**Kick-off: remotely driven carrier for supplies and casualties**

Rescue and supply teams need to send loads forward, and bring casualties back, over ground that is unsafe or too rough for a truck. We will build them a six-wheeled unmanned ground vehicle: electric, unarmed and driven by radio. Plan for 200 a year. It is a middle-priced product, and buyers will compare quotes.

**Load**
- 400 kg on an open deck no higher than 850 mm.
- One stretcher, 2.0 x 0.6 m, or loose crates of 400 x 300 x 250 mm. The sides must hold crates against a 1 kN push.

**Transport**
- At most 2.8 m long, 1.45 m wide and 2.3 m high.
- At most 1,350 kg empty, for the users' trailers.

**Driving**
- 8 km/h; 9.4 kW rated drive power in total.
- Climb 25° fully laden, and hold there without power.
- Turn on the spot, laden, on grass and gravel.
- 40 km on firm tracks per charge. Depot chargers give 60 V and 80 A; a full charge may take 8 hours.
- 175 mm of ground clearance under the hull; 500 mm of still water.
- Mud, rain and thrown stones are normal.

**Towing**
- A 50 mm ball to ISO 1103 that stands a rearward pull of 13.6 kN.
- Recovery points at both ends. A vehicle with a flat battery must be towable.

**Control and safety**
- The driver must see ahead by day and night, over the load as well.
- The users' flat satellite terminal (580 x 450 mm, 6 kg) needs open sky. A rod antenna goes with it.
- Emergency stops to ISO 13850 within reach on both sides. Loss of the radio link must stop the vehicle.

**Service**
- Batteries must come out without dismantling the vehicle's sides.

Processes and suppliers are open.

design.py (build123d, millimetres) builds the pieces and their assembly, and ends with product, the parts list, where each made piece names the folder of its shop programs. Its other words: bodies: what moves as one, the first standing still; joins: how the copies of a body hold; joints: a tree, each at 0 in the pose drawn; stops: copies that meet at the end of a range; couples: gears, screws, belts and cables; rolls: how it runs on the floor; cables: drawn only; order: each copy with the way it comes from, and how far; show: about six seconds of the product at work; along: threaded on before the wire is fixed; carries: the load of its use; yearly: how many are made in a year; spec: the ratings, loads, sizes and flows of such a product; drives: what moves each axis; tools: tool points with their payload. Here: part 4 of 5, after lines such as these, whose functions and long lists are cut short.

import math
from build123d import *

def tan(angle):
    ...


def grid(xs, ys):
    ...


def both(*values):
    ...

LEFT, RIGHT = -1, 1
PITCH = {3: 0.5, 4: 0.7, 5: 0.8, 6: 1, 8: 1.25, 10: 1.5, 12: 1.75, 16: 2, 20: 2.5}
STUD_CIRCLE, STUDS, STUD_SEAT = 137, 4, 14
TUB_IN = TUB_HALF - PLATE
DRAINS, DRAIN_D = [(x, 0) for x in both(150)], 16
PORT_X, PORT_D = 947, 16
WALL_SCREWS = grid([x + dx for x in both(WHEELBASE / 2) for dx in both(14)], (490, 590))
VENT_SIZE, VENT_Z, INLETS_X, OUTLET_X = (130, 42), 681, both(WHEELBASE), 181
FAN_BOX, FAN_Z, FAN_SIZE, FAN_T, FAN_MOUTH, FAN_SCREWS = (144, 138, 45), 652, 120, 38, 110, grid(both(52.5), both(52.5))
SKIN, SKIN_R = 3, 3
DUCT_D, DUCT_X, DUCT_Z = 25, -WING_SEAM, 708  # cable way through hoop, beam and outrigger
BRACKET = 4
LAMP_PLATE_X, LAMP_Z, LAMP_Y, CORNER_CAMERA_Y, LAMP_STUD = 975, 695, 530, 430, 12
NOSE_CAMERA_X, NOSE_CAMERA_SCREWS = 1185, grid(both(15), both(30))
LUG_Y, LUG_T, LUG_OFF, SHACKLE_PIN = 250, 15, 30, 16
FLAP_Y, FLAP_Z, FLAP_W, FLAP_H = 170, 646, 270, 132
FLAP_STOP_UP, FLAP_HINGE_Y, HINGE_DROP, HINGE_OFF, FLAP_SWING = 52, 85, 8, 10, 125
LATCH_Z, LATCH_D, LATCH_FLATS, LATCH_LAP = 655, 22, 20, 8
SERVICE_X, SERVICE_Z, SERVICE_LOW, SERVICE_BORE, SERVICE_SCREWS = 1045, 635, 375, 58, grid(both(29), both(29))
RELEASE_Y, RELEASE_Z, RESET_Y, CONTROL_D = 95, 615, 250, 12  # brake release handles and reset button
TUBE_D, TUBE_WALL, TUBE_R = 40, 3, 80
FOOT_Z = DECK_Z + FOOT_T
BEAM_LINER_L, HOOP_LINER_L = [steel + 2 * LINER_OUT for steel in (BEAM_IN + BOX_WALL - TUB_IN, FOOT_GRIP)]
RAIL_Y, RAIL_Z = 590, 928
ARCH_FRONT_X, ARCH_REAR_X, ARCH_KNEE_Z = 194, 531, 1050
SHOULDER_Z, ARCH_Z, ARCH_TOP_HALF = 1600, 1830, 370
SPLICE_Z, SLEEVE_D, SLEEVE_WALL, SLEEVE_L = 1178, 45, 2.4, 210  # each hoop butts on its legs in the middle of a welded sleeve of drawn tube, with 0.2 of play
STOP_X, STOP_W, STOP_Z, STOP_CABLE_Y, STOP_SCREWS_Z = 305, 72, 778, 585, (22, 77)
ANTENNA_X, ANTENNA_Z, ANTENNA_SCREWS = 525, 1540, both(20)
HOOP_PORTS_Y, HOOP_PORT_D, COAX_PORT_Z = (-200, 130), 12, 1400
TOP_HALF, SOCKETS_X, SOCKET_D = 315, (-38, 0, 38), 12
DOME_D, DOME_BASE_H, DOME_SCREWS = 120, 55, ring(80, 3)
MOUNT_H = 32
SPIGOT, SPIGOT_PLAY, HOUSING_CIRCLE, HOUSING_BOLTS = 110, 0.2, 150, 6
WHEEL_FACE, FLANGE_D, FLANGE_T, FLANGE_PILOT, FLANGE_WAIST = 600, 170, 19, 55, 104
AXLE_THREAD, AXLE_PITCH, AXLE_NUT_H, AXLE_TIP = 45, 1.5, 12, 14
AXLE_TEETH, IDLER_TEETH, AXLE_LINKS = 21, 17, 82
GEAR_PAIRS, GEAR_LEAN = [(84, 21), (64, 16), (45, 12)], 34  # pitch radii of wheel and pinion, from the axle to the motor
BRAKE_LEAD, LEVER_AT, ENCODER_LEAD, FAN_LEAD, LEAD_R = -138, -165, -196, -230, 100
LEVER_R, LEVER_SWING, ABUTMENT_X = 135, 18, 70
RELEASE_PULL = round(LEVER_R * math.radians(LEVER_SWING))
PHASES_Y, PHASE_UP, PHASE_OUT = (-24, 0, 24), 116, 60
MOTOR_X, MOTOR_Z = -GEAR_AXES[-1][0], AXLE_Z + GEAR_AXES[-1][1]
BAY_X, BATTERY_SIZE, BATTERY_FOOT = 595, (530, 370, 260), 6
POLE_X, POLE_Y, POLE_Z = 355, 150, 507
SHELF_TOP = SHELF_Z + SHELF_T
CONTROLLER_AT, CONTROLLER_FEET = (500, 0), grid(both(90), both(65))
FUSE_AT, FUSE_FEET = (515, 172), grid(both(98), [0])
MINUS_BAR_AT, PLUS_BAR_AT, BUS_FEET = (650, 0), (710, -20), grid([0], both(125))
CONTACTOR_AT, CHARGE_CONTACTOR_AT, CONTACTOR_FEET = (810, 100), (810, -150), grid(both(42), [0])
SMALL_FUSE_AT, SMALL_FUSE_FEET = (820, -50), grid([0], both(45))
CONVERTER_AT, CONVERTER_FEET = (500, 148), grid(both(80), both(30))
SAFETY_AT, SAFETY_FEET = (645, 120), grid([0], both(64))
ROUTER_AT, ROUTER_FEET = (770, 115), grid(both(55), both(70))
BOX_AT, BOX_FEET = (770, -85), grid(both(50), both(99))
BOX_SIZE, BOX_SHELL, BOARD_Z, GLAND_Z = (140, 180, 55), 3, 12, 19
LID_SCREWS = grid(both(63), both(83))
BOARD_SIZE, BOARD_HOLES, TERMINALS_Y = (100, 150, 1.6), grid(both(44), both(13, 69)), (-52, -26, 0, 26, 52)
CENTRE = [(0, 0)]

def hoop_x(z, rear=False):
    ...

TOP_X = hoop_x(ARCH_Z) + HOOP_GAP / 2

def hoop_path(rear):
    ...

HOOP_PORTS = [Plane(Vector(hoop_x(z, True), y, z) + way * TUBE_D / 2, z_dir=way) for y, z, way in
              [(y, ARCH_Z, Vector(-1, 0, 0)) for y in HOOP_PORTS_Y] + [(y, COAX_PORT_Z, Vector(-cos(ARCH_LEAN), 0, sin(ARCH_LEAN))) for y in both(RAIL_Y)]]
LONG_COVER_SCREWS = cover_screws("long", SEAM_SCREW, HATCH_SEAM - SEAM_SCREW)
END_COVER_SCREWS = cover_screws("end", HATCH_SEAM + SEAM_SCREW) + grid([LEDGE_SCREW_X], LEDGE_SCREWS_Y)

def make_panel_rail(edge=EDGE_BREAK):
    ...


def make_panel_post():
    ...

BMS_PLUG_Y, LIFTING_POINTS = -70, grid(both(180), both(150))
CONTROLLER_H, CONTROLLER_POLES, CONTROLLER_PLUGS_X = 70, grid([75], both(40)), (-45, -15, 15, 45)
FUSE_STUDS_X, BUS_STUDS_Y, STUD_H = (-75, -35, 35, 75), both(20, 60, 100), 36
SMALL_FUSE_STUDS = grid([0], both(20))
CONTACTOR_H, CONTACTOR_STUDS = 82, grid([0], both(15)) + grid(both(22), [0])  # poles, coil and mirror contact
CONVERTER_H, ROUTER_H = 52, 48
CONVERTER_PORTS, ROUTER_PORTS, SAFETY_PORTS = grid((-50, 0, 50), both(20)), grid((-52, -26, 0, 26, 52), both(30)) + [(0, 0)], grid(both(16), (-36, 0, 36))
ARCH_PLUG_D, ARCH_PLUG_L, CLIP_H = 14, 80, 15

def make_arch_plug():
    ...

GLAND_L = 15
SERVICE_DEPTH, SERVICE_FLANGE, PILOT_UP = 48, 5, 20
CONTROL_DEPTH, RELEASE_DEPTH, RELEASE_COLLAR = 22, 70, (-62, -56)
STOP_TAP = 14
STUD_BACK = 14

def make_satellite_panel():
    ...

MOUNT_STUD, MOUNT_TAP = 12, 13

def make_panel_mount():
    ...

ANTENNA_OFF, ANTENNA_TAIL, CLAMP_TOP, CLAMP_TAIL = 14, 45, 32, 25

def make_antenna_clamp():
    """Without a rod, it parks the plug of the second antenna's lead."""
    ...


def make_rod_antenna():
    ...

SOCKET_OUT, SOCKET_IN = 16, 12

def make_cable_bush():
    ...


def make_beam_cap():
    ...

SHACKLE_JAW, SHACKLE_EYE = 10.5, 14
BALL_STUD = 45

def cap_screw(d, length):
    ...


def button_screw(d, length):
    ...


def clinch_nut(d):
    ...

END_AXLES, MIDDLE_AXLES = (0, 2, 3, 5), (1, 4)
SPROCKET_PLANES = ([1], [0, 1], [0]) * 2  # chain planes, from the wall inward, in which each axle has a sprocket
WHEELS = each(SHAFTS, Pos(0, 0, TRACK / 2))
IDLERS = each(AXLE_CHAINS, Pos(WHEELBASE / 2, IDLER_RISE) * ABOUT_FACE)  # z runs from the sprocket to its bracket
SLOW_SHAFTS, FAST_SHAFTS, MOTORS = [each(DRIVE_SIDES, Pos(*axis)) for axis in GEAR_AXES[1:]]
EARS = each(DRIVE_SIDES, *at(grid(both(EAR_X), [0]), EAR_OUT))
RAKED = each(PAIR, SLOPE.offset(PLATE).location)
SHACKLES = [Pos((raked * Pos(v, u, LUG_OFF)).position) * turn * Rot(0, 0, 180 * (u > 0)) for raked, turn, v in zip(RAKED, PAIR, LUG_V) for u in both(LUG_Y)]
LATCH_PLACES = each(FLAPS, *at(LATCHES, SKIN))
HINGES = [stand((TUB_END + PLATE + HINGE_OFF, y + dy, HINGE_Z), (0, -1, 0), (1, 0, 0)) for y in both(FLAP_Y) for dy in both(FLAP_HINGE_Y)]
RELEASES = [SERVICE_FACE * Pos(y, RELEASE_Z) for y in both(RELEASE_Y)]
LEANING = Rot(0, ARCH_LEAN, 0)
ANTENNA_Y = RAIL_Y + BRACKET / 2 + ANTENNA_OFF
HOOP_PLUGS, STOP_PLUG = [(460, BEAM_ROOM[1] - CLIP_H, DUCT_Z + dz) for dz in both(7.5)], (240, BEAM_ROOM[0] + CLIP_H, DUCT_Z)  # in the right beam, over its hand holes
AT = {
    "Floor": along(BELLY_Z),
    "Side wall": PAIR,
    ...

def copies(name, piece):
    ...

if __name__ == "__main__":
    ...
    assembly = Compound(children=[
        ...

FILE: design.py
        *copies("Cable bush", make_cable_bush()),  # Cable bush
        *copies("Arch plug", make_arch_plug()),  # Arch plug
        *copies("Beam cap", make_beam_cap()),  # Beam cap
        *copies("Panel rail", make_panel_rail()),  # Panel rail
        *copies("Panel rail screw", cap_screw(6, 25)),  # Panel rail screw
        *copies("Clinch nut", clinch_nut(6)),  # Clinch nut
        *copies("Panel mount", make_panel_mount()),  # Panel mount
        *copies("Panel post", make_panel_post()),  # Panel post
        *copies("Satellite panel", make_satellite_panel()),  # Satellite panel
        *copies("Panel screw", button_screw(6, 35)),  # Panel screw
        *copies("Rod antenna", make_rod_antenna()),  # Rod antenna
        *copies("Antenna clamp", make_antenna_clamp()),  # Antenna clamp
        *copies("Antenna screw", button_screw(6, 12)),  # Antenna screw
    ])


# ---------------------------------------------------------------- the product

def every(*names):
    return [f"{name}-{k + 1}" for name in names for k in range(len(AT[name]))]


def some(name, group, count=1):
    """The copies of a piece that belong to one of several equal groups, counted from 0."""
    return [f"{name}-{group * count + k + 1}" for k in range(count)]


def one(name, group=0):
    return f"{name}-{group + 1}"


def facing(name, way):
    """The copies of a piece whose own z axis points that way."""
    return [copy for copy, place in zip(every(name), AT[name]) if Plane(place).z_dir.dot(Vector(way)) > 0.9]


def sprockets(axle):
    """The sprockets of an axle, from the wall inward."""
    counts = [len(planes) for planes in SPROCKET_PLANES]
    return every("Axle sprocket")[sum(counts[:axle]):sum(counts[:axle + 1])]


def shaft_of(axle):
    return one("End shaft", END_AXLES.index(axle)) if axle in END_AXLES else one("Middle shaft", MIDDLE_AXLES.index(axle))


def filler(axle):
    """What fills an axle's spline beside its sprockets."""
    return one("Sprocket spacer", END_AXLES.index(axle)) if axle in END_AXLES else one("Reducer output", MIDDLE_AXLES.index(axle))


def point(place):
    return [round(v, 3) for v in place.position]


def normal(place, way=1):
    return [round(way * v, 6) for v in Plane(place).z_dir]


def made(material, finish, *names):
    return {name: {"folder": name.lower().replace(" ", "_"), "material": material, "finish": finish} for name in names}


def unit(name, material, finish, grams, *threads):
    return {"bought": name, "material": material, "finish": finish, "grams": grams, **({"threads": list(threads)} if threads else {})}


def standard(name, finish="zinc steel"):
    return {"bought": name, "finish": finish}


def screw(name, finish="zinc steel"):
    """A screw with a coat all round its thread that locks and seals it."""
    return standard(f"{name} with locking patch", finish)


def male(d, z0, z1, pitch=None):
    return {"male": True, "d": d, "pitch": pitch or PITCH[d], "from": [0, 0, z0], "to": [0, 0, z1]}


def tapped(d, points, z, depth, pitch=None):
    return [{"male": False, "d": d, "pitch": pitch or PITCH[d], "from": [x, y, z], "to": [x, y, z - depth]} for x, y in points]


def tapped_across(d, points, y0, y1):
    return [{"male": False, "d": d, "pitch": PITCH[d], "from": [x, y0, z], "to": [x, y1, z]} for x, z in points]


PAINT, BLACK, DARK_STEEL = "#3b4048 paint", "black plastic", "blackened steel"
DARK_FLAKE = "#25272b zinc flake paint"
WHEEL = "all-terrain wheel, alloy rim 12 x 7.5, 4 x 137, with tubeless tyre 25 x 10-12 fitted, 8 ply, 450 kg"
GEAR_MOTOR = ("brushless gear motor 60 V 4.7 kW, 28 N m to 1600 rpm, 4300 rpm at most, shaft-mounted helical reducer 60:1 in oil, "
              "spring brake 24 V 32 N m with hand release, encoder, thermistor, cooling fan 24 V 20 W")
BEARING = "taper roller bearing 32011 X, 55 x 90 x 23"
AXLE_CHAIN = f"roller chain 16B-1 with O-rings, greased for life, {AXLE_LINKS} pitches"
IDLER = "idler sprocket 16B-1, 17 teeth, hardened, on a sealed double-row ball bearing 3305, static rating 20 kN, bore 20"
STOP = "emergency stop station IP67, 40 mm head, twist release, 2 NC, 10 A"
RESET_BUTTON = "push button IP67, M12x1, 1 NO, 24 V 1 A"
RELEASE = "push-pull control head with twist lock and T handle, M12x1, stroke 42, for a 2 mm wire"
HINGE = "screw-on hinge 50 x 80, stainless, with riveted pin"
LATCH = "quarter-turn latch IP65 with wing knob, nut and cranked cam, stops at 0 and 90 degrees, for a hole 22 x 20"
LAMP = "LED lamp 24 V 10 W IP67, 36 mm, hollow M12 stud"
DOME_CAMERA = "dome camera 24 V 12 W IP66"
ENCLOSURE = "die-cast enclosure 180 x 140 x 59 IP66, flanged, with ten cable glands"
SHACKLE = "bow shackle 2 t with 16 mm screw pin"

PIECES = {
    **made("structural steel S355", PAINT, "Floor", "Side wall", "Wall rib", "Heel brace", "Nose plate", "Skid plate", "Nose facet", "Tail plate", "Bulkhead", "Torque lug", "Jack block",
           "Idler bracket", "Battery bearer", "Axle doubler", "Outrigger", "Left edge beam", "Right edge beam", "Front gusset", "Rear gusset", "Lamp plate", "Nose ledge", "Tail ledge",
           "Bar cleat", "Tow lug", "Hitch cheek", "Hitch plate", "Deck bar", "Long cover", "End cover", "Foot pad",
           *[f"{side} {part} wing" for side in ("Left", "Right") for part in ("front", "middle", "rear", "corner")],
           "Left arch foot", "Right arch foot", "Side foot", "End foot", "Front hoop", "Rear hoop", "Front leg", "Rear leg", "Arch sleeve", "Arch web", "Stop guard", "Antenna bracket"),
    **made("mild steel S235", PAINT, "Camera hood", "Splash hood", "Fan box", "Lead guard", "Service panel", "Tail flap", "Battery tray", "Type plate", "Top tray",
           "Front bumper", "Rear bumper", "Bumper stub", "Rail post", *[f"{side} {end} rail" for side in ("Left", "Right") for end in ("front", "rear")]),
    **made("ductile iron", PAINT, "Bearing housing"),
    **made("alloy steel 42CrMo4", DARK_STEEL, "End shaft", "Middle shaft"),  # from quenched and tempered bar
    **made("structural steel S355", DARK_STEEL, "Wheel flange", "Idler block"),
    **made("steel C45", DARK_STEEL, "Bearing spacer", "Seal sleeve", "Sprocket spacer"),
    **made("stainless steel 304", "stainless steel", "Mud shield"),
    **made("acetal (POM)", BLACK, "Wear strip"),
    **made("aluminium 6061-T6", PAINT, "Short strip", "Long strip", "Panel rail"),
    **made("aluminium 5052-H32", "aluminium", "Power shelf", "Control shelf"),
    **made("stainless steel 303", "stainless steel", "Panel post"),
    **made("foam", "black foam", "Long gasket", "End gasket", "Flap gasket"),  # closed-cell EPDM
    **made("rubber EPDM", "black rubber", "Battery pad"),
    **made("PVC", "grey plastic", "Beam liner", "Hoop liner"),
    **made("FR4", "green", "Control board"),
    "Tyre": unit(WHEEL, "rubber NR", "black rubber", 11500),
    "Rim": unit(WHEEL, "aluminium A356", "#17181b paint", 5600),
    "Hub cap": unit(WHEEL, "ABS", "#26282d plastic", 70),
    "Rim rivets": unit(WHEEL, "stainless steel 304", "chrome", 35),
    "Wheel stud": unit("knurled wheel stud M12x1.5 x 56, grade 10.9", "steel", "zinc steel", 65, male(12, FLANGE_T, 56, 1.5)),
    "Wheel nut": unit("closed wheel nut M12x1.5, 60 degree cone", "steel", "chrome", 38, *tapped(12, CENTRE, 18, 22, 1.5)),
    "Bearing cup": unit(BEARING, "bearing steel 100Cr6", "ground steel", 180),
    "Bearing cone": unit(BEARING, "bearing steel 100Cr6", "ground steel", 375),
    "Bearing shim": unit("shim rings DIN988 55 x 68, 1 thick in all", "steel", "bright steel", 10),
    "Lip seal": unit("rotary shaft seal 65 x 95 x 10, type A, nbr", "rubber NBR", "black rubber", 70),
    "Cassette seal": unit("cassette seal for mud and water 65 x 95 x 13, four lips on a stainless sleeve, nbr", "rubber NBR", "black rubber", 130),
    "Grease nipple": unit("grease nipple DIN71412 A M6x1", "steel", "zinc steel", 3, male(6, -5.5, 0)),
    "Spigot O-ring": unit("O-ring 105 x 3, nbr", "rubber NBR", "black rubber", 3),
    "Axle nut": unit("self-locking slotted shaft nut M45x1.5", "steel", "zinc steel", 140, *tapped(AXLE_THREAD, CENTRE, AXLE_NUT_H, AXLE_NUT_H, AXLE_PITCH)),
    "Axle sprocket": unit("sprocket 16B-1, 21 teeth, hardened, hub 75 x 50 with its bore splined to order", "steel C45", "steel", 2900),
    "Idler sprocket": unit(IDLER, "steel C45", "zinc steel", 1750),
    "Idler bearing": unit(IDLER, "bearing steel 100Cr6", "ground steel", 300),
    "Axle chain": unit(AXLE_CHAIN, "steel", "steel", 5900),
    "Reducer case": unit(GEAR_MOTOR, "ductile iron", "#30507c paint", 16000),
    "Reducer output": unit(GEAR_MOTOR, "steel", "steel", 10000),
    "Slow layshaft": unit(GEAR_MOTOR, "steel", "steel", 3900),
    "Fast layshaft": unit(GEAR_MOTOR, "steel", "steel", 1700),
    "Motor stator": unit(GEAR_MOTOR, "aluminium, steel and copper", "aluminium", 17000),
    "Motor rotor": unit(GEAR_MOTOR, "steel", "steel", 8000),
    "Brake body": unit(GEAR_MOTOR, "steel", "zinc steel", 4000),
    "Brake disc": unit(GEAR_MOTOR, "steel", DARK_STEEL, 350),
    "Brake lever": unit(GEAR_MOTOR, "steel", "zinc steel", 400),
    "Motor encoder": unit(GEAR_MOTOR, "PA6-GF30", BLACK, 120),
    "Motor fan": unit(GEAR_MOTOR, "steel", "#30507c paint", 1400),
    "Hull fan": unit("axial fan 120 x 38, 24 V 30 W, 350 m3/h, IP68", "PBT-GF30 V0", BLACK, 400),
    "Air filter": unit("filter cassette 158 x 56 with louvres and a washable mat, IP54", "PA6", BLACK, 45),
    "Battery": unit("lithium iron phosphate battery 60 V 230 Ah, with management board, thermistors, disconnect switch, 200 A fuse and touch-proof plugs", "steel", "#27476e paint", 100000,
                    *tapped(10, LIFTING_POINTS, SKIN + BATTERY_SIZE[2], 18)),
    "Motor controller": unit("brushless motor controller 60 V, 150 A rated, 250 A peak, CAN, safe torque off, with heat sink", "aluminium", "aluminium", 2600),
    "Main fuse": unit("fuse block 80 V DC, two inlets, main link 250 A and charge link 100 A", "PBT-GF30 V0", "red plastic", 420),
    "Converter fuse": unit("fuse 15 A 80 V DC in a two-stud holder", "PBT-GF30 V0", BLACK, 70),

    "Bus bar": unit("insulated bus bar 400 A, six M10 studs", "copper", "copper", 600),
    "Contactor": unit("sealed DC contactor 500 A with precharge and mirror contact, coil 24 V 6 W", "PBT-GF30 V0", BLACK, 550),
    "Safety relay": unit("safety relay 24 V 3 W IP67, PL d, two stop channels with cross-fault detection, monitored reset, feedback and watchdog inputs, contacts 6 A", "PA6-GF30 V0", "yellow plastic", 380),
    "Converter": unit("DC converter 60 V to 24 V 20 A, four outlets with their own fuses, IP67", "aluminium", "aluminium", 1100),
    "Router": unit("vehicle router with radio modem, video encoder for six cameras and powered ports, 24 V 150 W", "aluminium", "grey paint", 900),
    "Control box": unit(ENCLOSURE, "aluminium A380", "light grey paint", 950, *tapped(4, LID_SCREWS, BOX_SIZE[2], 12), *tapped(3, BOARD_HOLES, BOARD_Z, 8)),
    "Control box lid": unit(ENCLOSURE, "aluminium A380", "light grey paint", 270),
    "Isolator": unit("battery isolator 400 A 80 V DC, flanged", "PA6-GF30 V0", "red plastic", 450),
    "Charge socket": unit("charge socket 80 A 80 V DC, two poles, pilot and CAN pins, touch-proof, flanged", "PA6-GF30 V0", BLACK, 240),
    "Reset switch": unit(RESET_BUTTON, "brass", "nickel", 14, male(CONTROL_D, -8, 0, 1)),
    "Reset button": unit(RESET_BUTTON, "PA6", "blue plastic", 1),
    "Release body": unit(RELEASE, "steel", "zinc steel", 40, male(CONTROL_D, -8, 0, 1)),
    "Release handle": unit(RELEASE, "steel", "red paint", 45),
    "Stop box": unit(STOP, "PC", PAINT, 210, *tapped_across(5, grid([0], STOP_SCREWS_Z), 0, -STOP_TAP)),
    "Stop button": unit(STOP, "PA6", "red plastic", 16),
    "Lamp": unit(LAMP, "aluminium", "black paint", 55, male(LAMP_STUD, -STUD_BACK, 0, 1)),
    "Lamp lens": unit(LAMP, "PC", "white plastic", 4),
    "Corner camera": unit("bullet camera 24 V 3 W IP67, hollow M12 stud", "aluminium", "black paint", 160, male(LAMP_STUD, -STUD_BACK, 0, 1)),
    "Lamp nut": unit("hex lock nut M12x1, 15 across flats, 2.5 high", "brass", "nickel", 2, *tapped(LAMP_STUD, CENTRE, 2.5, 2.5, 1)),
    "Nose camera": unit("driving camera with day and night channels, 24 V 6 W IP67", "aluminium", "black paint", 520, *tapped(5, NOSE_CAMERA_SCREWS, 0, 10)),
    "Dome camera": unit(DOME_CAMERA, "aluminium", "black paint", 520, *tapped(5, DOME_SCREWS, 0, 10)),
    "Dome ball": unit(DOME_CAMERA, "aluminium", "grey paint", 370),
    "Dome window": unit(DOME_CAMERA, "PC", BLACK, 10),
    "Satellite panel": unit("flat satellite terminal 580 x 450, 100 W, in its frame", "aluminium", "#c4c8cf paint", 6000),
    "Panel mount": unit("waisted rubber buffer mount 42 x 32 M8, stud and tapped hole", "steel bonded to NR", "black", 70, male(8, -MOUNT_STUD, 0), *tapped(8, CENTRE, MOUNT_H, MOUNT_TAP)),
    "Rod antenna": unit("glass fibre rod antenna 400 with clamp and N socket", "glass fibre", "#9aa7b0 plastic", 240, *tapped_across(6, grid(ANTENNA_SCREWS, [0]), -ANTENNA_OFF, 12 - ANTENNA_OFF)),
    "Antenna clamp": unit("antenna clamp with N socket and cap", "aluminium", "black paint", 120, *tapped_across(6, grid(ANTENNA_SCREWS, [0]), -ANTENNA_OFF, 12 - ANTENNA_OFF)),
    "Tray socket": unit("panel feed-through socket M12, 8 poles, IP67", "brass", "nickel", 25, male(SOCKET_D, -SOCKET_IN, 0, 1)),
    "Blanking plug": unit("blanking plug M12x1 with seal", "brass", "nickel", 12, male(SOCKET_D, -6, 0, 1)),
    "Hoop gland": unit("cable gland M12x1 for 5 mm cable", "PA6", BLACK, 4, male(HOOP_PORT_D, -4, 0, 1)),
    "Cable bush": unit("snap-in cable bush, hole 20, bore 16, grip 14", "rubber EPDM", "black rubber", 2),
    "Duct plug": unit("blind grommet, hole 25, grip 6", "rubber EPDM", "black rubber", 4),
    "Beam cap": unit("oblong blind grommet, hole 140 x 30, grip 6", "rubber EPDM", "black rubber", 18),
    "Arch plug": unit("keyed in-line plug and socket IP67, 14 x 80, in a self-adhesive clip", "PA6", BLACK, 25),
    "Gasket stop": unit("spacer washer 6.4 x 12 x 2, stainless", "stainless steel 304", "stainless steel", 1.3),
    "Hull gland": unit("cable gland M16x1.5 IP68, with insert for one or two cables", "PA6", BLACK, 8, male(PORT_D, -8, 0, 1.5)),
    "Slot grommet": unit("oblong rubber grommet 120 x 44 x 4", "rubber EPDM", "black rubber", 8),
    "Drain plug": unit("screw plug DIN908 M16x1.5 with sealing coat", "steel", "zinc steel", 24, male(DRAIN_D, -12, 0, 1.5)),
    "Shackle": unit(SHACKLE, "steel", "zinc steel", 290, {"male": False, "d": SHACKLE_PIN, "pitch": 2, "from": [0, SHACKLE_JAW, 0], "to": [0, SHACKLE_JAW + SHACKLE_EYE, 0]}),
    "Shackle pin": unit(SHACKLE, "steel", "zinc steel", 100, male(SHACKLE_PIN, -SHACKLE_JAW - SHACKLE_EYE, -SHACKLE_JAW)),
    "Tow ball": unit("tow ball 50 mm, M20 shank", "steel", DARK_STEEL, 850, male(20, -BALL_STUD, -6)),
    "Hinge fork": unit(HINGE, "stainless steel 304", PAINT, 70),
    "Hinge strap": unit(HINGE, "stainless steel 304", PAINT, 65),
    "Latch body": unit(LATCH, "zinc", "black paint", 55),
    "Latch wing": unit(LATCH, "zinc", "black paint", 28),
    "Latch nut": unit(LATCH, "steel", "zinc steel", 10),
    "Latch cam": unit(LATCH, "steel", "zinc steel", 26),
    "Housing bolt": screw("ISO4017 M12x30", DARK_FLAKE),
    "Idler bolt": screw("ISO4017 M20x80"),
    "Idler washer": standard("ISO7089 M20"),
    "Idler nut": standard("ISO4032 M20"),
    "Jack screw": standard("ISO4017 M12x100"),
    "Jack nut": standard("ISO4035 M12"),
    "Ear washer": standard("ISO7089 M16"),
    "Ear bolt": screw("ISO4017 M16x55"),
    "Wear screw": screw("ISO10642 M6x16"),
    "Clinch nut": standard("CLINCH M6"),
    "Flap nut": standard("CLINCH M5"),
    "Fan nut": standard("CLINCH M4"),
    "Fan screw": screw("ISO4762 M4x45"),
    "Filter screw": screw("ISO7380 M6x12"),
    "Wall screw": screw("ISO7380 M6x12", DARK_FLAKE),
    "Skid screw": screw("ISO7380 M6x12", DARK_FLAKE),
    "Fork screw": screw("ISO7380 M5x10"),
    "Strap screw": screw("ISO7380 M5x10"),
    "Battery bolt": screw("ISO4017 M10x20"),
    "Shelf screw": screw("ISO4762 M6x16"),
    "Unit screw": screw("ISO4762 M6x16"),
    "Board screw": screw("ISO7380 M3x8"),
    "Lid screw": screw("ISO4762 M4x12"),
    "Service screw": screw("ISO7380 M6x12"),
    "Camera screw": screw("ISO7380 M5x10", DARK_FLAKE),
    "Bar bolt": screw("ISO4762 M8x16"),
    "Deck screw": screw("ISO7380 M6x12", DARK_FLAKE),
    "Strip screw": screw("ISO7380 M6x16", DARK_FLAKE),
    "Type plate screw": screw("ISO7380 M4x12"),
    "Foot bolt": screw("ISO4017 M6x20", DARK_FLAKE),
    "Arch bolt": screw("ISO4762 M6x16", DARK_FLAKE),
    "Stop box screw": standard("ISO7380 M5x16", DARK_FLAKE),
    "Panel rail screw": screw("ISO4762 M6x25", DARK_FLAKE),
    "Panel screw": screw("ISO7380 M6x35"),
    "Antenna screw": screw("ISO7380 M6x12"),
    "Tow ball nut": standard("ISO7040 M20", DARK_FLAKE),
}

SIDE_NAMES = ("left", "right")
AXLE_NAMES = [f"{name} wheel" for name in ("left front", "left middle", "left rear", "right rear", "right middle", "right front")]
IDLER_NAMES = [f"{name} idler" for name in ("left front", "left rear", "right rear", "right front")]
SHACKLE_NAMES = [f"{name} shackle" for name in ("left front", "right front", "right rear", "left rear")]
LATCH_NAMES = [f"{name} latch" for name in ("left outer", "left inner", "right inner", "right outer")]
ON_AXLE = {"Wheel flange": 1, "Wheel stud": STUDS, "Mud shield": 1, "Bearing cone": 2, "Bearing shim": 1, "Bearing spacer": 1, "Seal sleeve": 1, "Axle nut": 1,
           "Tyre": 1, "Rim": 1, "Hub cap": 1, "Rim rivets": 1, "Wheel nut": STUDS}
ON_FLAP = {"Tail flap": 1, "Hinge strap": 2, "Strap screw": 4, "Flap nut": 4, "Latch body": 2, "Latch nut": 2}
GEAR_TRAIN = {"slow layshaft": ["Slow layshaft"], "fast layshaft": ["Fast layshaft"], "rotor": ["Motor rotor", "Brake disc"]}

BODIES = {
    "hull": ["Floor-1"],
    **{name: [shaft_of(k), filler(k), *sprockets(k), *[c for piece, count in ON_AXLE.items() for c in some(piece, k, count)]] for k, name in enumerate(AXLE_NAMES)},
    **{f"{side} {part}": [one(piece, k) for piece in pieces] for k, side in enumerate(SIDE_NAMES) for part, pieces in GEAR_TRAIN.items()},
    **{f"{side} brake lever": [one("Brake lever", k)] for k, side in enumerate(SIDE_NAMES)},
    **{f"{side} release": [one("Release handle", k)] for k, side in enumerate(SIDE_NAMES)},
    **{name: [one("Idler sprocket", k)] for k, name in enumerate(IDLER_NAMES)},
    **{name: [one("Shackle", k), one("Shackle pin", k)] for k, name in enumerate(SHACKLE_NAMES)},
    **{f"{side} flap": [c for piece, count in ON_FLAP.items() for c in some(piece, k, count)] for k, side in enumerate(SIDE_NAMES)},
    **{name: [one("Latch wing", k), one("Latch cam", k)] for k, name in enumerate(LATCH_NAMES)},
}
UNLATCHED = [{name: 90 for name in LATCH_NAMES[2 * k:2 * k + 2]} for k in range(2)]


def hinge(body, place, **more):
    return {"name": body, "type": "hinge", "on": "hull", "moves": body, "at": point(place), "axis": [0, -1, 0], **more}  # positive drives forward


JOINTS = [
    *[hinge(name, wheel) for name, wheel in zip(AXLE_NAMES, WHEELS)],
    *[hinge(f"{side} {part}", AT[pieces[0]][k]) for k, side in enumerate(SIDE_NAMES) for part, pieces in GEAR_TRAIN.items()],
    *[hinge(name, idler) for name, idler in zip(IDLER_NAMES, IDLERS)],
    *[hinge(name, shackle, slack=True) for name, shackle in zip(SHACKLE_NAMES, SHACKLES)],
    *[hinge(f"{side} flap", HINGES[2 * k], axis=[0, 1, 0], range=[0, FLAP_SWING], after=UNLATCHED[k], holds_by="hand") for k, side in enumerate(SIDE_NAMES)],
    *[hinge(name, LATCH_PLACES[k], on=f"{SIDE_NAMES[k // 2]} flap", axis=[2 * (k % 2) - 1, 0, 0], range=[0, 90], holds_by=[one("Latch wing", k), one("Latch body", k)])
      for k, name in enumerate(LATCH_NAMES)],
    *[hinge(f"{side} release", RELEASES[k], type="slide", axis=[1, 0, 0], range=[0, RELEASE_PULL], after={**UNLATCHED[k], f"{side} flap": FLAP_SWING},
            holds_by=[one("Release handle", k), one("Release body", k)]) for k, side in enumerate(SIDE_NAMES)],
    *[hinge(f"{side} brake lever", motor * Pos(0, 0, LEVER_AT), axis=[0, 1, 0], range=[0, LEVER_SWING]) for side, motor in zip(SIDE_NAMES, MOTORS)],
]


def drive_train(side):
    first, middle, last = range(3 * side, 3 * side + 3)
    to_last, to_first = sprockets(middle)
    name, drive = SIDE_NAMES[side], AXLE_NAMES[middle]
    shafts = [(drive, one("Reducer output", side)), *[(f"{name} {part}", one(pieces[0], side)) for part, pieces in GEAR_TRAIN.items()]]
    couples = [{"follows": fast, "drive": slow, "ratio": -wheel / pinion, "between": [fast_copy, slow_copy], "unit": True}
               for (slow, slow_copy), (fast, fast_copy), (wheel, pinion) in zip(shafts, shafts[1:], GEAR_PAIRS)]
    for k, axle, sprocket in ((2 * side, first, to_first), (2 * side + 1, last, to_last)):
        couples += [{"follows": AXLE_NAMES[axle], "drive": drive, "between": [*sprockets(axle), sprocket], "belt": one("Axle chain", k)},
                    {"follows": IDLER_NAMES[k], "drive": drive, "between": [one("Idler sprocket", k), sprocket], "belt": one("Axle chain", k), "crossed": True}]
    # a motor's brake lies on the far side of the vehicle, and so does its handle
    return couples + [{"follows": f"{name} brake lever", "drive": f"{SIDE_NAMES[1 - side]} release", "ratio": LEVER_SWING / RELEASE_PULL, "cable": True}]


def joined(kind, copies, *others):
    return [[copy, other, kind] for copy in copies for other in others]


WALLS, END_PLATES, BEAMS = every("Side wall"), ["Nose plate-1", "Tail plate-1"], ["Left edge beam-1", "Right edge beam-1"]
BUMPERS, LEDGES = every("Front bumper", "Rear bumper"), every("Nose ledge", "Tail ledge")
CLINCHED = [*every("Battery tray"), "Service panel-1", "Service panel-1", "Top tray-1"]  # four nuts for each entry
HOOPS, ARCH_FEET = ["Front hoop-1", "Rear hoop-1"], ["Left arch foot-1", "Right arch foot-1"]
ARCH_LEGS = [[one("Front leg", k), one("Rear leg", k)] for k in range(2)]
CORNER_SIDES = (1, 0, 0, 1)  # the side of each lamp plate and gusset, front ones first
GUSSETS = every("Front gusset", "Rear gusset")
RAILS = {"Left front rail-1": ["Side foot-2", "End foot-2"], "Right front rail-1": ["Side foot-5", "End foot-1"],
         "Left rear rail-1": ["Side foot-3", "End foot-3"], "Right rear rail-1": ["Side foot-6", "End foot-4"]}

JOINS = [  # MIG welds; the tub's outer seams are continuous
    *joined("weld", WALLS + END_PLATES + every("Bulkhead", "Battery bearer", "Idler bracket", "Torque lug", "Wall rib", "Heel brace"), "Floor-1"),
    *joined("weld", END_PLATES + LEDGES + every("Bulkhead", "Heel brace", "Service panel"), *WALLS),
    *[join for k, end in enumerate((0, 1, 1, 0)) for join in joined("weld", [one("Idler bracket", k), one("Torque lug", k)], one("Bulkhead", end))],
    *[[block, bracket, "weld"] for block, bracket in zip(every("Jack block"), every("Idler bracket"))],
    *joined("weld", every("Nose facet", "Camera hood"), "Nose plate-1"),
    *joined("weld", every("Hitch cheek"), "Tail plate-1", "Hitch plate-1"),
    *joined("weld", HOOPS, *every("Antenna bracket", "Top tray")),
    *[[sleeve, tube, "weld"] for sleeve, hoop, leg in zip(every("Arch sleeve"), HOOPS * 2, sum(ARCH_LEGS, [])) for tube in (hoop, leg)],
    *[join for k in range(2) for join in (
        *joined("weld", some("Axle doubler", k, 3) + some("Bar cleat", k, 3) + some("Wall rib", k, 6) + some("Splash hood", k, 3) + some("Fan box", k), WALLS[k]),
        *joined("press", some("Fan nut", k, 4), one("Fan box", k)),
        *joined("press", some("Flap nut", k, 4), one("Tail flap", k)),
        *joined("glue", some("Flap gasket", k) + some("Gasket stop", k), "Tail plate-1"),
        *joined("glue", some("Long gasket", k), one("Long cover", k)),
        *joined("glue", some("End gasket", k), one("End cover", k)),
        *joined("glue", some("Foot pad", k, 2), LEDGES[k]),  # bedded in sealant
        *joined("glue", some("Arch plug", k, 3), BEAMS[k]),
        *joined("weld", some("Outrigger", k, 5), WALLS[k], BEAMS[k]),
        *joined("weld", some("Tow lug", k, 2) + [BUMPERS[k], LEDGES[k], one("Heel brace", k)], END_PLATES[k]),
        *joined("weld", some("Bumper stub", k, 2), END_PLATES[k], BUMPERS[k]),
        *joined("weld", ARCH_LEGS[k], ARCH_FEET[k], one("Arch web", k)),
        *joined("weld", some("Arch web", k) + every("Stop guard")[k::2], ARCH_FEET[k]),
        *joined("weld", every("Stop guard")[k::2], one("Arch web", k)),
        *joined("weld", some("Rail post", k), list(RAILS)[k], one("Side foot", 3 * k)))],
    *[join for k, side in enumerate(CORNER_SIDES) for join in (
        *joined("weld", [GUSSETS[k], one("Lamp plate", k)], BEAMS[side]),
        *joined("weld", [one("Lamp plate", k), one("Lead guard", k)], WALLS[side]),
        *joined("weld", some("Lead guard", k), one("Lamp plate", k)))],
    *[[facet, WALLS[side], "weld"] for facet, side in zip(every("Nose facet"), CORNER_SIDES)],
    *[[gusset, plate, "weld"] for gusset, plate in zip(GUSSETS, every("Nose facet") + ["Tail plate-1"] * 2)],
    *[join for k, sheet in enumerate(CLINCHED) for join in joined("press", some("Clinch nut", k, 4), sheet)],
    *[[conduit, steel, "glue"] for conduit, steel in zip(every("Beam liner", "Beam liner", "Hoop liner"), WALLS + BEAMS * 2)],  # bedded in sealant
    *[[pad, tray, "glue"] for pad, tray in zip(every("Battery pad"), every("Battery tray"))],  # self-adhesive
    *[join for rail, feet in RAILS.items() for join in joined("weld", feet, rail)],
    *[join for k in range(6) for join in (
        *joined("weld", some("Wheel flange", k), shaft_of(k)),
        *joined("press", some("Wheel stud", k, STUDS), one("Wheel flange", k)),
        *joined("press", some("Bearing cup", k, 2) + some("Lip seal", k) + some("Cassette seal", k), one("Bearing housing", k)),
        *joined("press", some("Bearing cone", k, 2) + some("Mud shield", k), shaft_of(k)))],
]

ABOVE, BELOW, AHEAD, BEHIND = [0, 0, 1], [0, 0, -1], [-1, 0, 0], [1, 0, 0]
OUTWARD, INWARD, ENDWARD = ([0, -1, 0], [0, 1, 0]), ([0, 1, 0], [0, -1, 0]), (AHEAD, BEHIND)


def put(copies, way=None, travel=60, **more):
    return {"put": [copies] if isinstance(copies, str) else copies, **({"from": way, "travel": travel} if way else {}), **more}


def scaled(way, length):
    return [length * v for v in way]


def group(name, *steps):
    return {"group": name, "steps": list(steps)}


def hull_steps():
    steps = [put("Floor-1"), put(every("Battery bearer", "Bulkhead", "Wall rib", "Heel brace"), ABOVE, 600), put(every("Torque lug", "Idler bracket"), ABOVE, 600),
             put(every("Jack block"), ABOVE, 260), put(WALLS[0], OUTWARD[0], 120),
             group("service panel", put("Service panel-1"), put(some("Clinch nut", 1, 8), AHEAD)), put("@service panel", OUTWARD[1], 800),
             put(WALLS[1], OUTWARD[1], 120), put(LEDGES, ABOVE)]
    for k in range(2):
        steps += [put(END_PLATES[k], ENDWARD[k], 300), put(some("Bar cleat", k, 3), path=[scaled(INWARD[k], 80), scaled(ABOVE, 100)]),
                  group(f"fan box {k + 1}", put(one("Fan box", k)), put(some("Fan nut", k, 4), OUTWARD[k])), put(f"@fan box {k + 1}", path=[scaled(INWARD[k], 80), scaled(ABOVE, 200)])]
    steps += [put(one("Nose facet", k), [-0.86, 0.51 * OUTWARD[side][1], 0]) for k, side in enumerate(CORNER_SIDES[:2])]
    steps += [put("Camera hood-1", AHEAD, 100), put(every("Hitch cheek"), BEHIND, 150), put("Hitch plate-1", BEHIND, 150)]
    for k in range(2):
        corners = [n for n, side in enumerate(CORNER_SIDES) if side == k]
        steps += [put(some("Axle doubler", k, 3) + some("Splash hood", k, 3) + some("Outrigger", k, 5) + [one("Lamp plate", n) for n in corners], OUTWARD[k]), put(BEAMS[k], OUTWARD[k]),
                  *[put(GUSSETS[n], normal(place, way), 200) for n, (place, way) in enumerate(zip(AT["Front gusset"] + AT["Rear gusset"], (-1, 1, -1, 1))) if n in corners]]
    for k in range(2):
        steps += [put(some("Tow lug", k, 2) + some("Bumper stub", k, 2), normal(RAKED[k]), 150), put(BUMPERS[k], normal(RAKED[k]), 200)]
    return steps + [put(every("Lead guard"), BELOW)]


def fitting_steps():
    steps = [put(every("Drain plug"), BELOW, 30), *[put(copy, normal(place), 40) for name in ("Hull gland", "Duct plug") for copy, place in zip(every(name), AT[name])],
             put("Skid plate-1", OUTWARD[0], 800), put(every("Skid screw"), normal(RAKED[0]), 30)]
    for k in range(2):
        steps += [put(some("Slot grommet", k, 3), ENDWARD[k], 12), put(one("Beam liner", k), INWARD[k], BEAM_LINER_L + 80), put(some("Wall screw", k, len(WALL_SCREWS)), OUTWARD[k]),
                  put(some("Air filter", k, 2) + some("Hull fan", k), INWARD[k], 120), put(some("Filter screw", k, 4) + some("Fan screw", k, 4), INWARD[k], 120)]
    steps += [put(one("Wear strip", n), path=[scaled(ABOVE, 80), scaled(ENDWARD[end], 300), scaled(INWARD[n // 2], 150), scaled(ABOVE, 500)]) for n, end in enumerate((0, 1, 1, 0))]
    return steps + [put(every("Wear screw"), ABOVE, 560)]


def lifted_out(way, travel):
    return {"path": [scaled(way, travel), scaled(ABOVE, 550)]}


def axle_steps(k):
    """The whole unit goes in from outside, and comes out that way once its nut is off."""
    out, inward = OUTWARD[k // 3], INWARD[k // 3]
    cups, cones = [some(name, k, 2) for name in ("Bearing cup", "Bearing cone")]
    steps = [group(f"shaft {k + 1}", put(shaft_of(k)), put(one("Wheel flange", k), out), put(some("Wheel stud", k, STUDS), inward, 80), put(one("Mud shield", k), inward, 560)),
             group(f"axle {k + 1}", put(one("Bearing housing", k)), put(one("Grease nipple", k), normal(AT["Grease nipple"][k]), 30), put(cups[0], inward), put(cups[1], out), put(cones[1], out),
                   put(one("Cassette seal", k), out), put(f"@shaft {k + 1}", out, 560),
                   *[put(copy, inward, 500) for copy in (one("Bearing shim", k), one("Bearing spacer", k), cones[0], one("Seal sleeve", k), one("Lip seal", k), one("Spigot O-ring", k))]),
             put(f"@axle {k + 1}", out, 620),
             *[put(some("Housing bolt", 2 * k + half, HOUSING_BOLTS // 2), path=[scaled(out, 40), scaled(way, 120), scaled(out, 250)]) for half, way in enumerate((ABOVE, BELOW))]]
    if k in MIDDLE_AXLES:
        return steps + [put(one("Axle nut", k), **lifted_out(inward, 20))]
    stack = [filler(k), *sprockets(k)][::1 if SPROCKET_PLANES[k][0] else -1]
    return steps + [put(copy, **lifted_out(inward, 130)) for copy in [*stack, one("Axle nut", k)]]


def gear_motor_steps():
    """Each unit's ear lies under the other's motor, so the two are lowered together."""
    parts = ("Reducer case", "Reducer output", "Slow layshaft", "Fast layshaft", "Motor stator", "Motor rotor", "Brake body", "Brake disc", "Brake lever", "Motor encoder", "Motor fan")
    steps = [put(copy, **lifted_out(INWARD[k // 3], 130)) for k in MIDDLE_AXLES for copy in sprockets(k)] + [put(every(*parts), ABOVE, 560)]
    return steps + [put(one(name, n), path=[normal(ear, 66), scaled(ENDWARD[ear.position.X > 0], 85), scaled(ABOVE, 550)]) for n, ear in enumerate(EARS) for name in ("Ear washer", "Ear bolt")]


def chain_steps(n):
    to_bracket, from_bracket = normal(IDLERS[n]), normal(IDLERS[n], -1)
    over_bracket = [scaled(ENDWARD[IDLERS[n].position.X > 0], 120), scaled(ABOVE, 200), scaled(INWARD[n // 2], 150), scaled(ABOVE, 250)]
    return [group(f"idler {n + 1}", put(one("Idler bolt", n)), put([one("Idler sprocket", n), one("Idler bearing", n)], to_bracket, 100), put(one("Idler block", n), to_bracket, 100)),
            put(f"@idler {n + 1}", path=[scaled(from_bracket, 36), *over_bracket]), *[put(one(name, n), path=[scaled(to_bracket, 24), *over_bracket]) for name in ("Idler washer", "Idler nut")],
            put(one("Axle chain", n), in_place="wound"), group(f"jack {n + 1}", put(one("Jack screw", n)), put(one("Jack nut", n), BELOW)), put(f"@jack {n + 1}", ABOVE, 280)]


def electric_steps():
    steps = [step for k in range(2) for step in (group(f"tray {k + 1}", put(one("Battery tray", k)), put(some("Clinch nut", k, 4), BELOW)), put(f"@tray {k + 1}", ABOVE, 560))]
    steps += [*[put(every(name), ABOVE, 560) for name in ("Battery pad", "Battery", "Battery bolt")], put(every("Power shelf", "Control shelf"), ABOVE, 260),
             put(every("Shelf screw", "Motor controller", "Main fuse", "Converter fuse", "Bus bar", "Contactor", "Converter", "Safety relay", "Router", "Control box"), ABOVE, 260),
             *[put(every(name), ABOVE, 260) for name in ("Unit screw", "Control board", "Board screw", "Control box lid", "Lid screw")]]
    for n in range(4):
        steps += [put([one("Lamp", n), one("Lamp lens", n)], path=[scaled(ENDWARD[n // 2], 15), scaled(ENDWARD[n // 2], 150)])]
    return steps + [put(facing("Corner camera", AHEAD), AHEAD, 200), put(facing("Corner camera", BEHIND), BEHIND, 200), put(facing("Lamp nut", BEHIND), BEHIND, 20), put(facing("Lamp nut", AHEAD), AHEAD, 20),
                    put("Nose camera-1", AHEAD, 120), put(every("Camera screw")[:4], ABOVE)]


def flap_steps():
    steps = [put(every("Charge socket", "Isolator", "Reset switch", "Reset button", "Release body", "Release handle"), BEHIND, 220), put(every("Service screw"), BEHIND, 220),
             put(every("Flap gasket"), BEHIND), put(some("Gasket stop", 0, 2), BEHIND)]
    for k in range(2):
        steps += [group(f"flap {k + 1}", put(one("Tail flap", k)), put(some("Flap nut", k, 4), AHEAD), put(some("Hinge fork", k, 2) + some("Hinge strap", k, 2), BEHIND),
                        put(some("Strap screw", k, 4), BEHIND), put(some("Latch body", k, 2) + some("Latch wing", k, 2), BEHIND), put(some("Latch nut", k, 2), AHEAD), put(some("Latch cam", k, 2), AHEAD)),
                  put(f"@flap {k + 1}", path=[scaled(BELOW, LATCH_LAP + 2), scaled(BEHIND, 150)])]
    return steps + [put(every("Fork screw"), BEHIND, 150)]


def deck_steps():
    wings = [f"{side} {part} wing" for side in ("Left", "Right") for part in ("front", "middle", "rear", "corner")]
    steps, stops = [put(every(name), ABOVE, 80) for name in ("Deck bar", "Bar bolt", "Foot pad")], iter(every("Gasket stop")[2:])
    for k in range(2):
        for kind, screws in (("Long", LONG_COVER_SCREWS), ("End", END_COVER_SCREWS)):
            name = f"{kind.lower()} cover {k + 1}"
            steps += [group(name, put(one(f"{kind} cover", k)), put(one(f"{kind} gasket", k), BELOW), put([next(stops) for _ in screws], BELOW)), put(f"@{name}", ABOVE, 80)]
    steps += [put(copy, ABOVE, 80) for copy in every(*wings)] + [put(every("Deck screw"), ABOVE, 30)]
    for way in OUTWARD:
        steps += [put(facing("Short strip", way) + facing("Long strip", way) + facing("Type plate", way), way), put(facing("Strip screw", way) + facing("Type plate screw", way), way)]
    for k, (rail, feet) in enumerate(RAILS.items()):
        post = [put(one("Rail post", k), BELOW), put(one("Side foot", 3 * k), BELOW)] if k < 2 else []
        steps += [group(f"rail {k + 1}", put(rail), *post, put(feet, BELOW)), put(f"@rail {k + 1}", ABOVE)]
    return steps + [put(some("Foot bolt", k, 10), path=[scaled(ABOVE, 24), scaled(INWARD[k], 80), scaled(ABOVE, 220)]) for k in range(2)]


def arch_steps():
    down_the_legs = normal(LEANING, -1)
    frame = [put(HOOPS), put(every("Arch sleeve"), down_the_legs, SLEEVE_L), put(every("Front leg", "Rear leg"), down_the_legs, SLEEVE_L),
             put(ARCH_FEET, BELOW), *[put([one("Arch web", k), one("Antenna bracket", k)], OUTWARD[k]) for k in range(2)],
             *[put(every("Stop guard")[k::2], INWARD[k], 100) for k in range(2)], put("@top tray", ABOVE)]
    tray = group("top tray", put("Top tray-1"), put(some("Clinch nut", 4, 4), BELOW))
    steps = [put(every("Hoop liner"), ABOVE), tray, group("arch", *frame), put("@arch", ABOVE, 240), put(every("Cable bush"), ABOVE)]
    for k in range(2):
        steps += [put(some("Arch bolt", k, 3), path=[scaled(ABOVE, 20), scaled(INWARD[k], 80), scaled(ABOVE, 220)]),
                  put([one("Stop box", k), one("Stop button", k)], path=[scaled(INWARD[k], 150), scaled(ABOVE, 200)]), put(some("Stop box screw", k, 2), OUTWARD[k]),
                  put(one(("Antenna clamp", "Rod antenna")[k]), OUTWARD[k]), put(some("Antenna screw", k, 2), INWARD[k])]
    return steps + [put(every("Dome camera", "Dome ball", "Dome window"), BELOW), put(every("Camera screw")[4:], ABOVE), put(every("Tray socket", "Blanking plug"), OUTWARD[0]),
                    *[put(copy, path=[normal(place, 30), scaled(way, 200)]) for copy, place, way in zip(every("Hoop gland"), AT["Hoop gland"], (BELOW, BELOW, *OUTWARD))],
                    *[put(facing("Arch plug", way), path=[scaled(way, 8), scaled(BELOW, 60)]) for way in OUTWARD], put(every("Beam cap"), BELOW, 30),
                    *[put(every(name), ABOVE) for name in ("Panel rail", "Panel rail screw", "Panel mount", "Panel post", "Satellite panel", "Panel screw")]]


def last_steps():
    steps = [put("Tow ball-1", ABOVE), put("Tow ball nut-1", BELOW)]
    for k in range(4):
        steps += [put(one("Shackle", k), normal(RAKED[k // 2]), 80), put(one("Shackle pin", k), normal(AT["Shackle pin"][k]))]
    for k in range(6):
        steps += [put([one(name, k) for name in ("Rim", "Tyre", "Hub cap", "Rim rivets")], OUTWARD[k // 3], 280), put(some("Wheel nut", k, STUDS), OUTWARD[k // 3])]
    return steps


ORDER = [*hull_steps(), *fitting_steps(), *gear_motor_steps(), *[step for k in range(6) for step in axle_steps(k)], *[step for n in range(4) for step in chain_steps(n)],
         *electric_steps(), *flap_steps(), *deck_steps(), *arch_steps(), *last_steps()]

BEND_IN_DIAMETERS = 3.4
HEAVY, PHASE, CHARGE, CONDUIT, LIGHT, THIN, WIRE = 11, 9, 8, 6, 5, 4, 2  # 35, 25 and 16 mm2 cores; sheath of a brake release; control and data cables; its wire
RED, DARK, ORANGE, GREY, YELLOW = "red rubber", "black rubber", "orange rubber", "grey rubber", "yellow rubber"


def cable(d, finish, *corners, ends=("hull", "hull"), bend=None):
    """A cable that runs straight from corner to corner and is rounded at each."""
    points = [Vector(p) for p in corners]
    ways = [(b - a).normalized() for a, b in zip(points, points[1:])]
    through = [(ends[0], points[0], ways[0])]
    for corner, before, after in zip(points[1:], ways, ways[1:]):
        cut = (bend or BEND_IN_DIAMETERS * d) * tan(before.get_angle(after) / 2)
        through += [("hull", corner - before * cut, before), ("hull", corner + after * cut, after)]
    through += [(ends[1], points[-1], ways[-1])]
    return {"d": d, "finish": finish, "through": [[body, [round(v, 2) for v in p], [round(v, 4) for v in way]] for body, p, way in through]}


def half_round(points):
    return [(-x, -y, z) for x, y, z in points]


def on_side(side, points):
    return [(x, side * y, z) for x, y, z in points]


def stud(unit_at, offset, height, end=1):
    """The top of a terminal of a unit on the rear (1) or front (-1) shelf."""
    return end * (unit_at[0] + offset[0]), end * (unit_at[1] + offset[1]), SHELF_TOP + height


def rise(terminal, z):
    return [terminal, (*terminal[:2], z)]


def drop(terminal, z):
    return rise(terminal, z)[::-1]


def lane(y, z, x0, x1):
    return [(x0, y, z), (x1, y, z)]


def to_board(face, number, z, shift=0):
    """Down from the height z, and through a gland to a terminal block of the control board; face: 1 toward the tail."""
    x, y = -BOX_AT[0], TERMINALS_Y[number] - BOX_AT[1] + shift
    outside, terminal = lane(y, SHELF_TOP + GLAND_Z, x + face * (BOX_SIZE[0] / 2 + GLAND_L + 20), x + face * BOARD_SIZE[0] / 2)
    return [*drop(outside, z), terminal]


def to_plug(number, z, end=1):
    """Down from the height z into a signal plug of the rear (1) or front (-1) motor controller."""
    x, y, low = stud(CONTROLLER_AT, (CONTROLLER_PLUGS_X[number], -70), 27, end)
    return [*drop((x, y - end * 22, low), z), (x, y, low)]


def from_motor(side, station):
    """Up from a plug on the back of the left (0) or right (1) motor."""
    return rise(point(MOTORS[side] * Pos(0, LEAD_R, station)), LOW_LANE)


def from_hull_fan(side):
    x, z = OUTLET_X + FAN_SIZE / 2 - 2, FAN_Z + 16
    return [(side * x, side * y, z) for y in (TUB_IN - FAN_BOX[2] - FAN_T, -FAN_LEAD)]


def to_panel(y, z, depth):
    """From the rear bay to the back of a unit in the service panel."""
    return lane(y, z, 920, SERVICE_X + SKIN - depth)


def plug_ends(side, centre):
    return on_side(side, [(centre[0] + dx, *centre[1:]) for dx in both(ARCH_PLUG_L / 2)])


def down_hoop(side, start, number):
    """Inside the rear hoop and its leg, from the hoop's corner number start down to one of the two plugs in the edge beam."""
    (_, y, z), dx = HOOP_PLUGS[number], (4, -4)[number]
    leg = [(a + dx, -b, c) for a, b, c in [*hoop_path(True)[start:0:-1], (hoop_x(ARCH_KNEE_Z, True), -RAIL_Y, ARCH_KNEE_Z)]]
    return on_side(side, leg + [(ARCH_REAR_X + dx, y, FOOT_Z + 25), (ARCH_REAR_X + dx, y, z)]) + plug_ends(side, HOOP_PLUGS[number])[1:]


def from_beam(side, centre, dx, dz, y_in):
    """From a plug along the edge beam, and through an outrigger into the tub."""
    return plug_ends(side, centre)[:1] + on_side(side, [(DUCT_X + dx, y, DUCT_Z + dz) for y in (centre[1], y_in)])


def from_antenna(side):
    port = HOOP_PORTS[2 + (side == RIGHT)]
    tail = ANTENNA_TAIL if side == RIGHT else CLAMP_TAIL
    return [*rise((ANTENNA_X, side * ANTENNA_Y, ANTENNA_Z - tail), 1470), *[port.origin + port.z_dir * run for run in (30, -TUBE_D / 2)], *down_hoop(side, 0, 1)]


def from_corner(end, side, y, shift):
    """From the hollow stud of a lamp or camera through the gland in the side wall."""
    x = end * (PORT_X + shift)
    return on_side(side, [(end * (LAMP_PLATE_X + BRACKET - STUD_BACK), y, LAMP_Z), (x, y, LAMP_Z), (x, 320, LAMP_Z)])


def brake_release(side):
    """Sheath and wire from the handle behind the far flap to the brake of the left (0) or right (1) motor."""
    x, y, z = point(MOTORS[side] * Pos(0, LEVER_R, LEVER_AT))
    way = math.copysign(1, y)
    corners = on_side(way, [(930, RELEASE_Y, RELEASE_Z), (860, 40, 668), (740, 40, 672), (600, 215, 660), (450, 215, z), (330, abs(y), z)])
    handle, head = [(SERVICE_X + SKIN + depth, way * RELEASE_Y, RELEASE_Z) for depth in (RELEASE_COLLAR[0], -RELEASE_DEPTH)]
    return [cable(CONDUIT, DARK, head, *corners, (x + ABUTMENT_X + 3, y, z), bend=RELEASE_BEND),
            cable(WIRE, "steel", handle, *corners, (x + 7, y, z), bend=RELEASE_BEND, ends=(f"{SIDE_NAMES[1 - side]} release", f"{SIDE_NAMES[side]} brake lever"))]


REAR_PLUS, REAR_MINUS, REAR_BMS = [(POLE_X, y, POLE_Z) for y in (POLE_Y, -POLE_Y, BMS_PLUG_Y)]
FRONT_PLUS, FRONT_MINUS, FRONT_BMS = half_round([REAR_PLUS, REAR_MINUS, REAR_BMS])
FUSE = [stud(FUSE_AT, (x, 0), STUD_H) for x in FUSE_STUDS_X]

MINUS, PLUS = [[stud(bar, (0, y), STUD_H) for y in sorted(BUS_STUDS_Y)] for bar in (MINUS_BAR_AT, PLUS_BAR_AT)]
REAR_POLES, FRONT_POLES = [[stud(CONTROLLER_AT, p, CONTROLLER_H, end) for p in CONTROLLER_POLES] for end in (1, -1)]
SMALL_FUSE = [stud(SMALL_FUSE_AT, p, STUD_H) for p in SMALL_FUSE_STUDS]
CONTACT_OUT, CONTACT_IN, COIL, MIRROR = [stud(CONTACTOR_AT, p, CONTACTOR_H) for p in CONTACTOR_STUDS]
CHARGE_IN, CHARGE_OUT, CHARGE_COIL, _ = [stud(CHARGE_CONTACTOR_AT, p, CONTACTOR_H) for p in CONTACTOR_STUDS]
CONVERTER = [stud(CONVERTER_AT, p, CONVERTER_H, -1) for p in CONVERTER_PORTS]
ROUTER = [stud(ROUTER_AT, p, ROUTER_H, -1) for p in ROUTER_PORTS]
SAFETY = [stud(SAFETY_AT, p, ROUTER_H, -1) for p in SAFETY_PORTS]
PHASE_Z, LOW_LANE, HIGH_LANE, TOP_LANE, TWIN, RELEASE_BEND = MOTOR_Z + PHASE_UP, 651, 676, 680, 2.2, 60
PHASE_RUNS = [[(MOTOR_X + PHASE_OUT, y, PHASE_Z), *drop(stud(CONTROLLER_AT, (-75, y), CONTROLLER_H), PHASE_Z)] for y in PHASES_Y]
ENCODER_RUN = [*from_motor(1, ENCODER_LEAD), (330, ENCODER_LEAD, LOW_LANE), *to_plug(0, 620)]
SOCKET_X, HOOP_TOP_X, NOSE_PORT = TOP_X + SOCKETS_X[0], hoop_x(ARCH_Z, True), Plane(AT["Hull gland"][-1])


def beside(terminal, dx):
    """One of two thin cables that share a plug."""
    return terminal[0] + dx, *terminal[1:]


# Rails
#   60 V, 175 A rated, 250 A at most: two packs in parallel -> main link 250 A -> isolator -> main contactor with precharge -> plus bar; minus bar back to the packs.
#   60 V, 80 A for charging: socket -> charge contactor -> charge link 100 A, and minus bar. Each pack also opens its own switch on over-voltage, heat or frost.
#   24 V, 20 A: converter, fed through a 15 A fuse from between isolator and main contactor; its fused outlets -> router (6 A), control board (5 A), left and right fans (2.1 A each).
#   24 V safe, 3 A: control board -> two contacts of the safety relay in series -> both contactors' coils and both brakes.
#   5 V, 0.5 A: regulator on the control board -> microcontroller and CAN transceiver.
# Loads and inputs
#   Left and right motor (90 A rated, 130 A peak): front and rear controller, three 25 mm2 phases each; controllers on 35 mm2 pairs.
#   Encoders and winding thermistors: a signal plug of the nearer controller. CAN: from the control board to both controllers, both packs and the charge socket.
#   CAN and serial link have a TVS array at each terminal block.
#   Brakes (1.2 A each) and contactor coils (0.25 A each): one low-side switch each on the control board; the coils are clamped at 17 V, so that they let go at once.
#   Front and rear lamps (0.85 A a pair): a low-side switch and a 2 A fuse of their own for each pair.
#   Stop buttons: two channels each, in a four-core cable, to the safety relay. Either button, a cross fault or the loss of the control board's heartbeat
#   takes the torque off both controllers, drops the contactors and sets the brakes; the reset button gives them back only if the main contactor's mirror contact has closed.
#   Lost radio link: the control board stops both motors and sets the brakes by its own switches; its heartbeat goes on, so the driver can move off again once the link is back.
#   Charge pilot: input of the control board; a plug in the socket also holds the main contactor's switch off, without software.
#   Hull and motor fans: run from the converter whenever the isolator is on.
#   Cameras and satellite panel: powered ports of the router; antennas: coaxial cables to its modem; router to control board: serial link.
#   The leads of arch and stop buttons part at plugs in the edge beams.
# The ties that gather the cables, and the putty round them in the mouths of both beam liners, are left out
CABLES = [
    cable(HEAVY, RED, *rise(REAR_PLUS, 600), *drop(FUSE[0], 600)),
    cable(HEAVY, RED, *rise(FRONT_PLUS, HIGH_LANE), (330, -POLE_Y, HIGH_LANE), *drop(FUSE[1], HIGH_LANE)),
    cable(HEAVY, DARK, *rise(REAR_MINUS, 600), *drop(MINUS[0], 600)),
    cable(HEAVY, DARK, *rise(FRONT_MINUS, HIGH_LANE), (310, POLE_Y, HIGH_LANE), *drop(MINUS[5], 600)),
    cable(HEAVY, RED, *rise(FUSE[3], SERVICE_Z), *to_panel(FLAP_Y + 18, SERVICE_Z, SERVICE_DEPTH)),
    cable(HEAVY, RED, *rise(CONTACT_IN, SERVICE_Z), *to_panel(FLAP_Y - 18, SERVICE_Z, SERVICE_DEPTH)),
    cable(HEAVY, RED, *rise(CONTACT_OUT, SERVICE_Z), *drop(PLUS[5], SERVICE_Z)),
    cable(HEAVY, RED, *rise(PLUS[2], 620), *drop(REAR_POLES[0], 620)),
    cable(HEAVY, DARK, *rise(MINUS[3], 620), *drop(REAR_POLES[1], 620)),
    cable(HEAVY, RED, *rise(PLUS[4], 642), *lane(50, 642, 500, -480), *drop(FRONT_POLES[0], 642)),
    cable(HEAVY, DARK, *rise(MINUS[1], 642), *lane(-50, 642, 500, -480), *drop(FRONT_POLES[1], 642)),
    *[cable(PHASE, ORANGE, *points) for run in PHASE_RUNS for points in (run, half_round(run))],
    *[cable(LIGHT, GREY, *points) for points in (ENCODER_RUN, half_round(ENCODER_RUN))],
    # charging
    cable(CHARGE, RED, *rise(CHARGE_IN, SERVICE_Z), *to_panel(-FLAP_Y - 18, SERVICE_Z, SERVICE_DEPTH)),
    cable(CHARGE, RED, *rise(CHARGE_OUT, 625), (760, 0, 610), (690, 0, 600), (690, 130, 600), *drop(FUSE[2], 590)),
    cable(CHARGE, DARK, *rise(MINUS[2], 580), (740, 0, 575), (780, -90, 565), (860, -100, 580), *to_panel(18 - FLAP_Y, SERVICE_Z, SERVICE_DEPTH)),
    cable(LIGHT, GREY, *to_panel(-FLAP_Y, SERVICE_Z + PILOT_UP, SERVICE_DEPTH)[::-1], *lane(-215, TOP_LANE, 760, -640), *to_board(-1, 2, 660)),
    cable(THIN, DARK, *rise(CHARGE_COIL, 640), *lane(-208, TOP_LANE, 700, -540), *to_board(1, 3, 665, -TWIN)),
    # converter: in, and out to router, control board and fans
    cable(LIGHT, RED, *lane(CONTACT_IN[1], 582, CONTACT_IN[0] + 5, 880), (880, SMALL_FUSE[1][1], 582), *drop(SMALL_FUSE[1], 582)),
    cable(LIGHT, RED, *rise(SMALL_FUSE[0], 582), (740, -150, 600), *lane(-180, TOP_LANE, 640, -330), *drop(CONVERTER[0], 600)),
    cable(LIGHT, DARK, *lane(MINUS[0][1], 538, MINUS[0][0] + 5, 682), (682, -200, 600), *lane(-187, TOP_LANE, 460, -350), *drop(CONVERTER[1], 620)),
    cable(LIGHT, DARK, *rise(CONVERTER[4], 585), (-600, -55, 585), (-690, -55, 585), *drop(ROUTER[0], 585)),
    cable(LIGHT, DARK, *rise(CONVERTER[5], 580), *lane(-200, 580, -620, -890), *to_board(-1, 1, 600)),
    cable(THIN, DARK, *from_motor(0, FAN_LEAD), (-320, -FAN_LEAD, LOW_LANE), (-470, 160, 600), *drop(beside(CONVERTER[2], TWIN), 600)),
    cable(THIN, DARK, *from_hull_fan(RIGHT), (-330, -FAN_LEAD, FAN_Z + 16), (-490, 170, 606), *drop(beside(CONVERTER[2], -TWIN), 606)),
    cable(THIN, DARK, *from_motor(1, FAN_LEAD), (-330, FAN_LEAD, LOW_LANE), *drop(beside(CONVERTER[3], TWIN), 600)),
    cable(THIN, DARK, *from_hull_fan(LEFT), (-400, FAN_LEAD, FAN_Z + 16), *drop(beside(CONVERTER[3], -TWIN), 620)),
    # serial link and CAN
    cable(LIGHT, GREY, *rise(ROUTER[8], 580), *to_board(-1, 0, 580)),
    cable(LIGHT, GREY, *to_plug(2, 582, -1)[::-1], (-615, 75, 582), *to_board(1, 0, 575)),
    cable(LIGHT, GREY, *to_plug(1, 620, -1)[::-1], (-440, -100, 660), *lane(-130, TOP_LANE, -380, 290), (330, -125, 640), *to_plug(1, 635)),
    cable(THIN, GREY, *rise(FRONT_BMS, 592), *to_board(1, 1, 592, TWIN)),
    cable(THIN, GREY, *rise(REAR_BMS, 620), (340, -194, 655), *lane(-194, TOP_LANE, 300, -400), *to_board(1, 1, 660, -TWIN)),
    # brakes and main contactor
    cable(THIN, DARK, *from_motor(0, BRAKE_LEAD), (-300, -BRAKE_LEAD, LOW_LANE), (-350, 120, 640), *to_board(1, 4, 630, TWIN)),
    cable(THIN, DARK, *from_motor(1, BRAKE_LEAD), (-300, BRAKE_LEAD, LOW_LANE), (-400, -80, 668), (-450, 100, 660), *to_board(1, 4, 645, -TWIN)),
    cable(THIN, DARK, *rise(COIL, 655), *lane(180, TOP_LANE, 700, -480), *to_board(1, 3, 670, TWIN)),
    *[run for side in range(2) for run in brake_release(side)],
    # safety relay
    cable(LIGHT, YELLOW, *rise(SAFETY[3], 610), (-690, 0, 610), *to_board(1, 2, 610)),
    cable(THIN, YELLOW, *rise(beside(SAFETY[0], TWIN), 600), (-610, 70, 600), *to_plug(3, 600, -1)),
    cable(THIN, YELLOW, *rise(beside(SAFETY[0], -TWIN), 650), *lane(-201, TOP_LANE, -520, 520), *to_plug(3, 650)),
    cable(THIN, YELLOW, *rise(MIRROR, 662), *lane(187, TOP_LANE, 740, -560), (-620, 100, 688), *drop(SAFETY[1], 688)),
    cable(THIN, YELLOW, *to_panel(RESET_Y, SERVICE_Z, CONTROL_DEPTH)[::-1], *lane(194, TOP_LANE, 780, -660), (-700, 100, TOP_LANE), *drop(SAFETY[4], 675)),
    *[cable(LIGHT, YELLOW, (STOP_X, side * STOP_CABLE_Y, STOP_Z - 14), (STOP_X, side * STOP_PLUG[1], DUCT_Z), plug_ends(side, STOP_PLUG)[1]) for side in (LEFT, RIGHT)],
    cable(LIGHT, YELLOW, *from_beam(LEFT, STOP_PLUG, 4, 0, 270), (-510, -245, 650), *drop(SAFETY[2], 620)),
    cable(LIGHT, YELLOW, *from_beam(RIGHT, STOP_PLUG, 4, 0, 270), (-510, 245, 650), (-640, 160, 622), (-690, -130, 630), *drop(SAFETY[5], 600)),
    # lamps
    cable(THIN, DARK, *from_corner(1, LEFT, LAMP_Y, -TWIN), *lane(-222, TOP_LANE, 880, -860), (-900, 60, 660), *to_board(-1, 3, 620, -TWIN)),
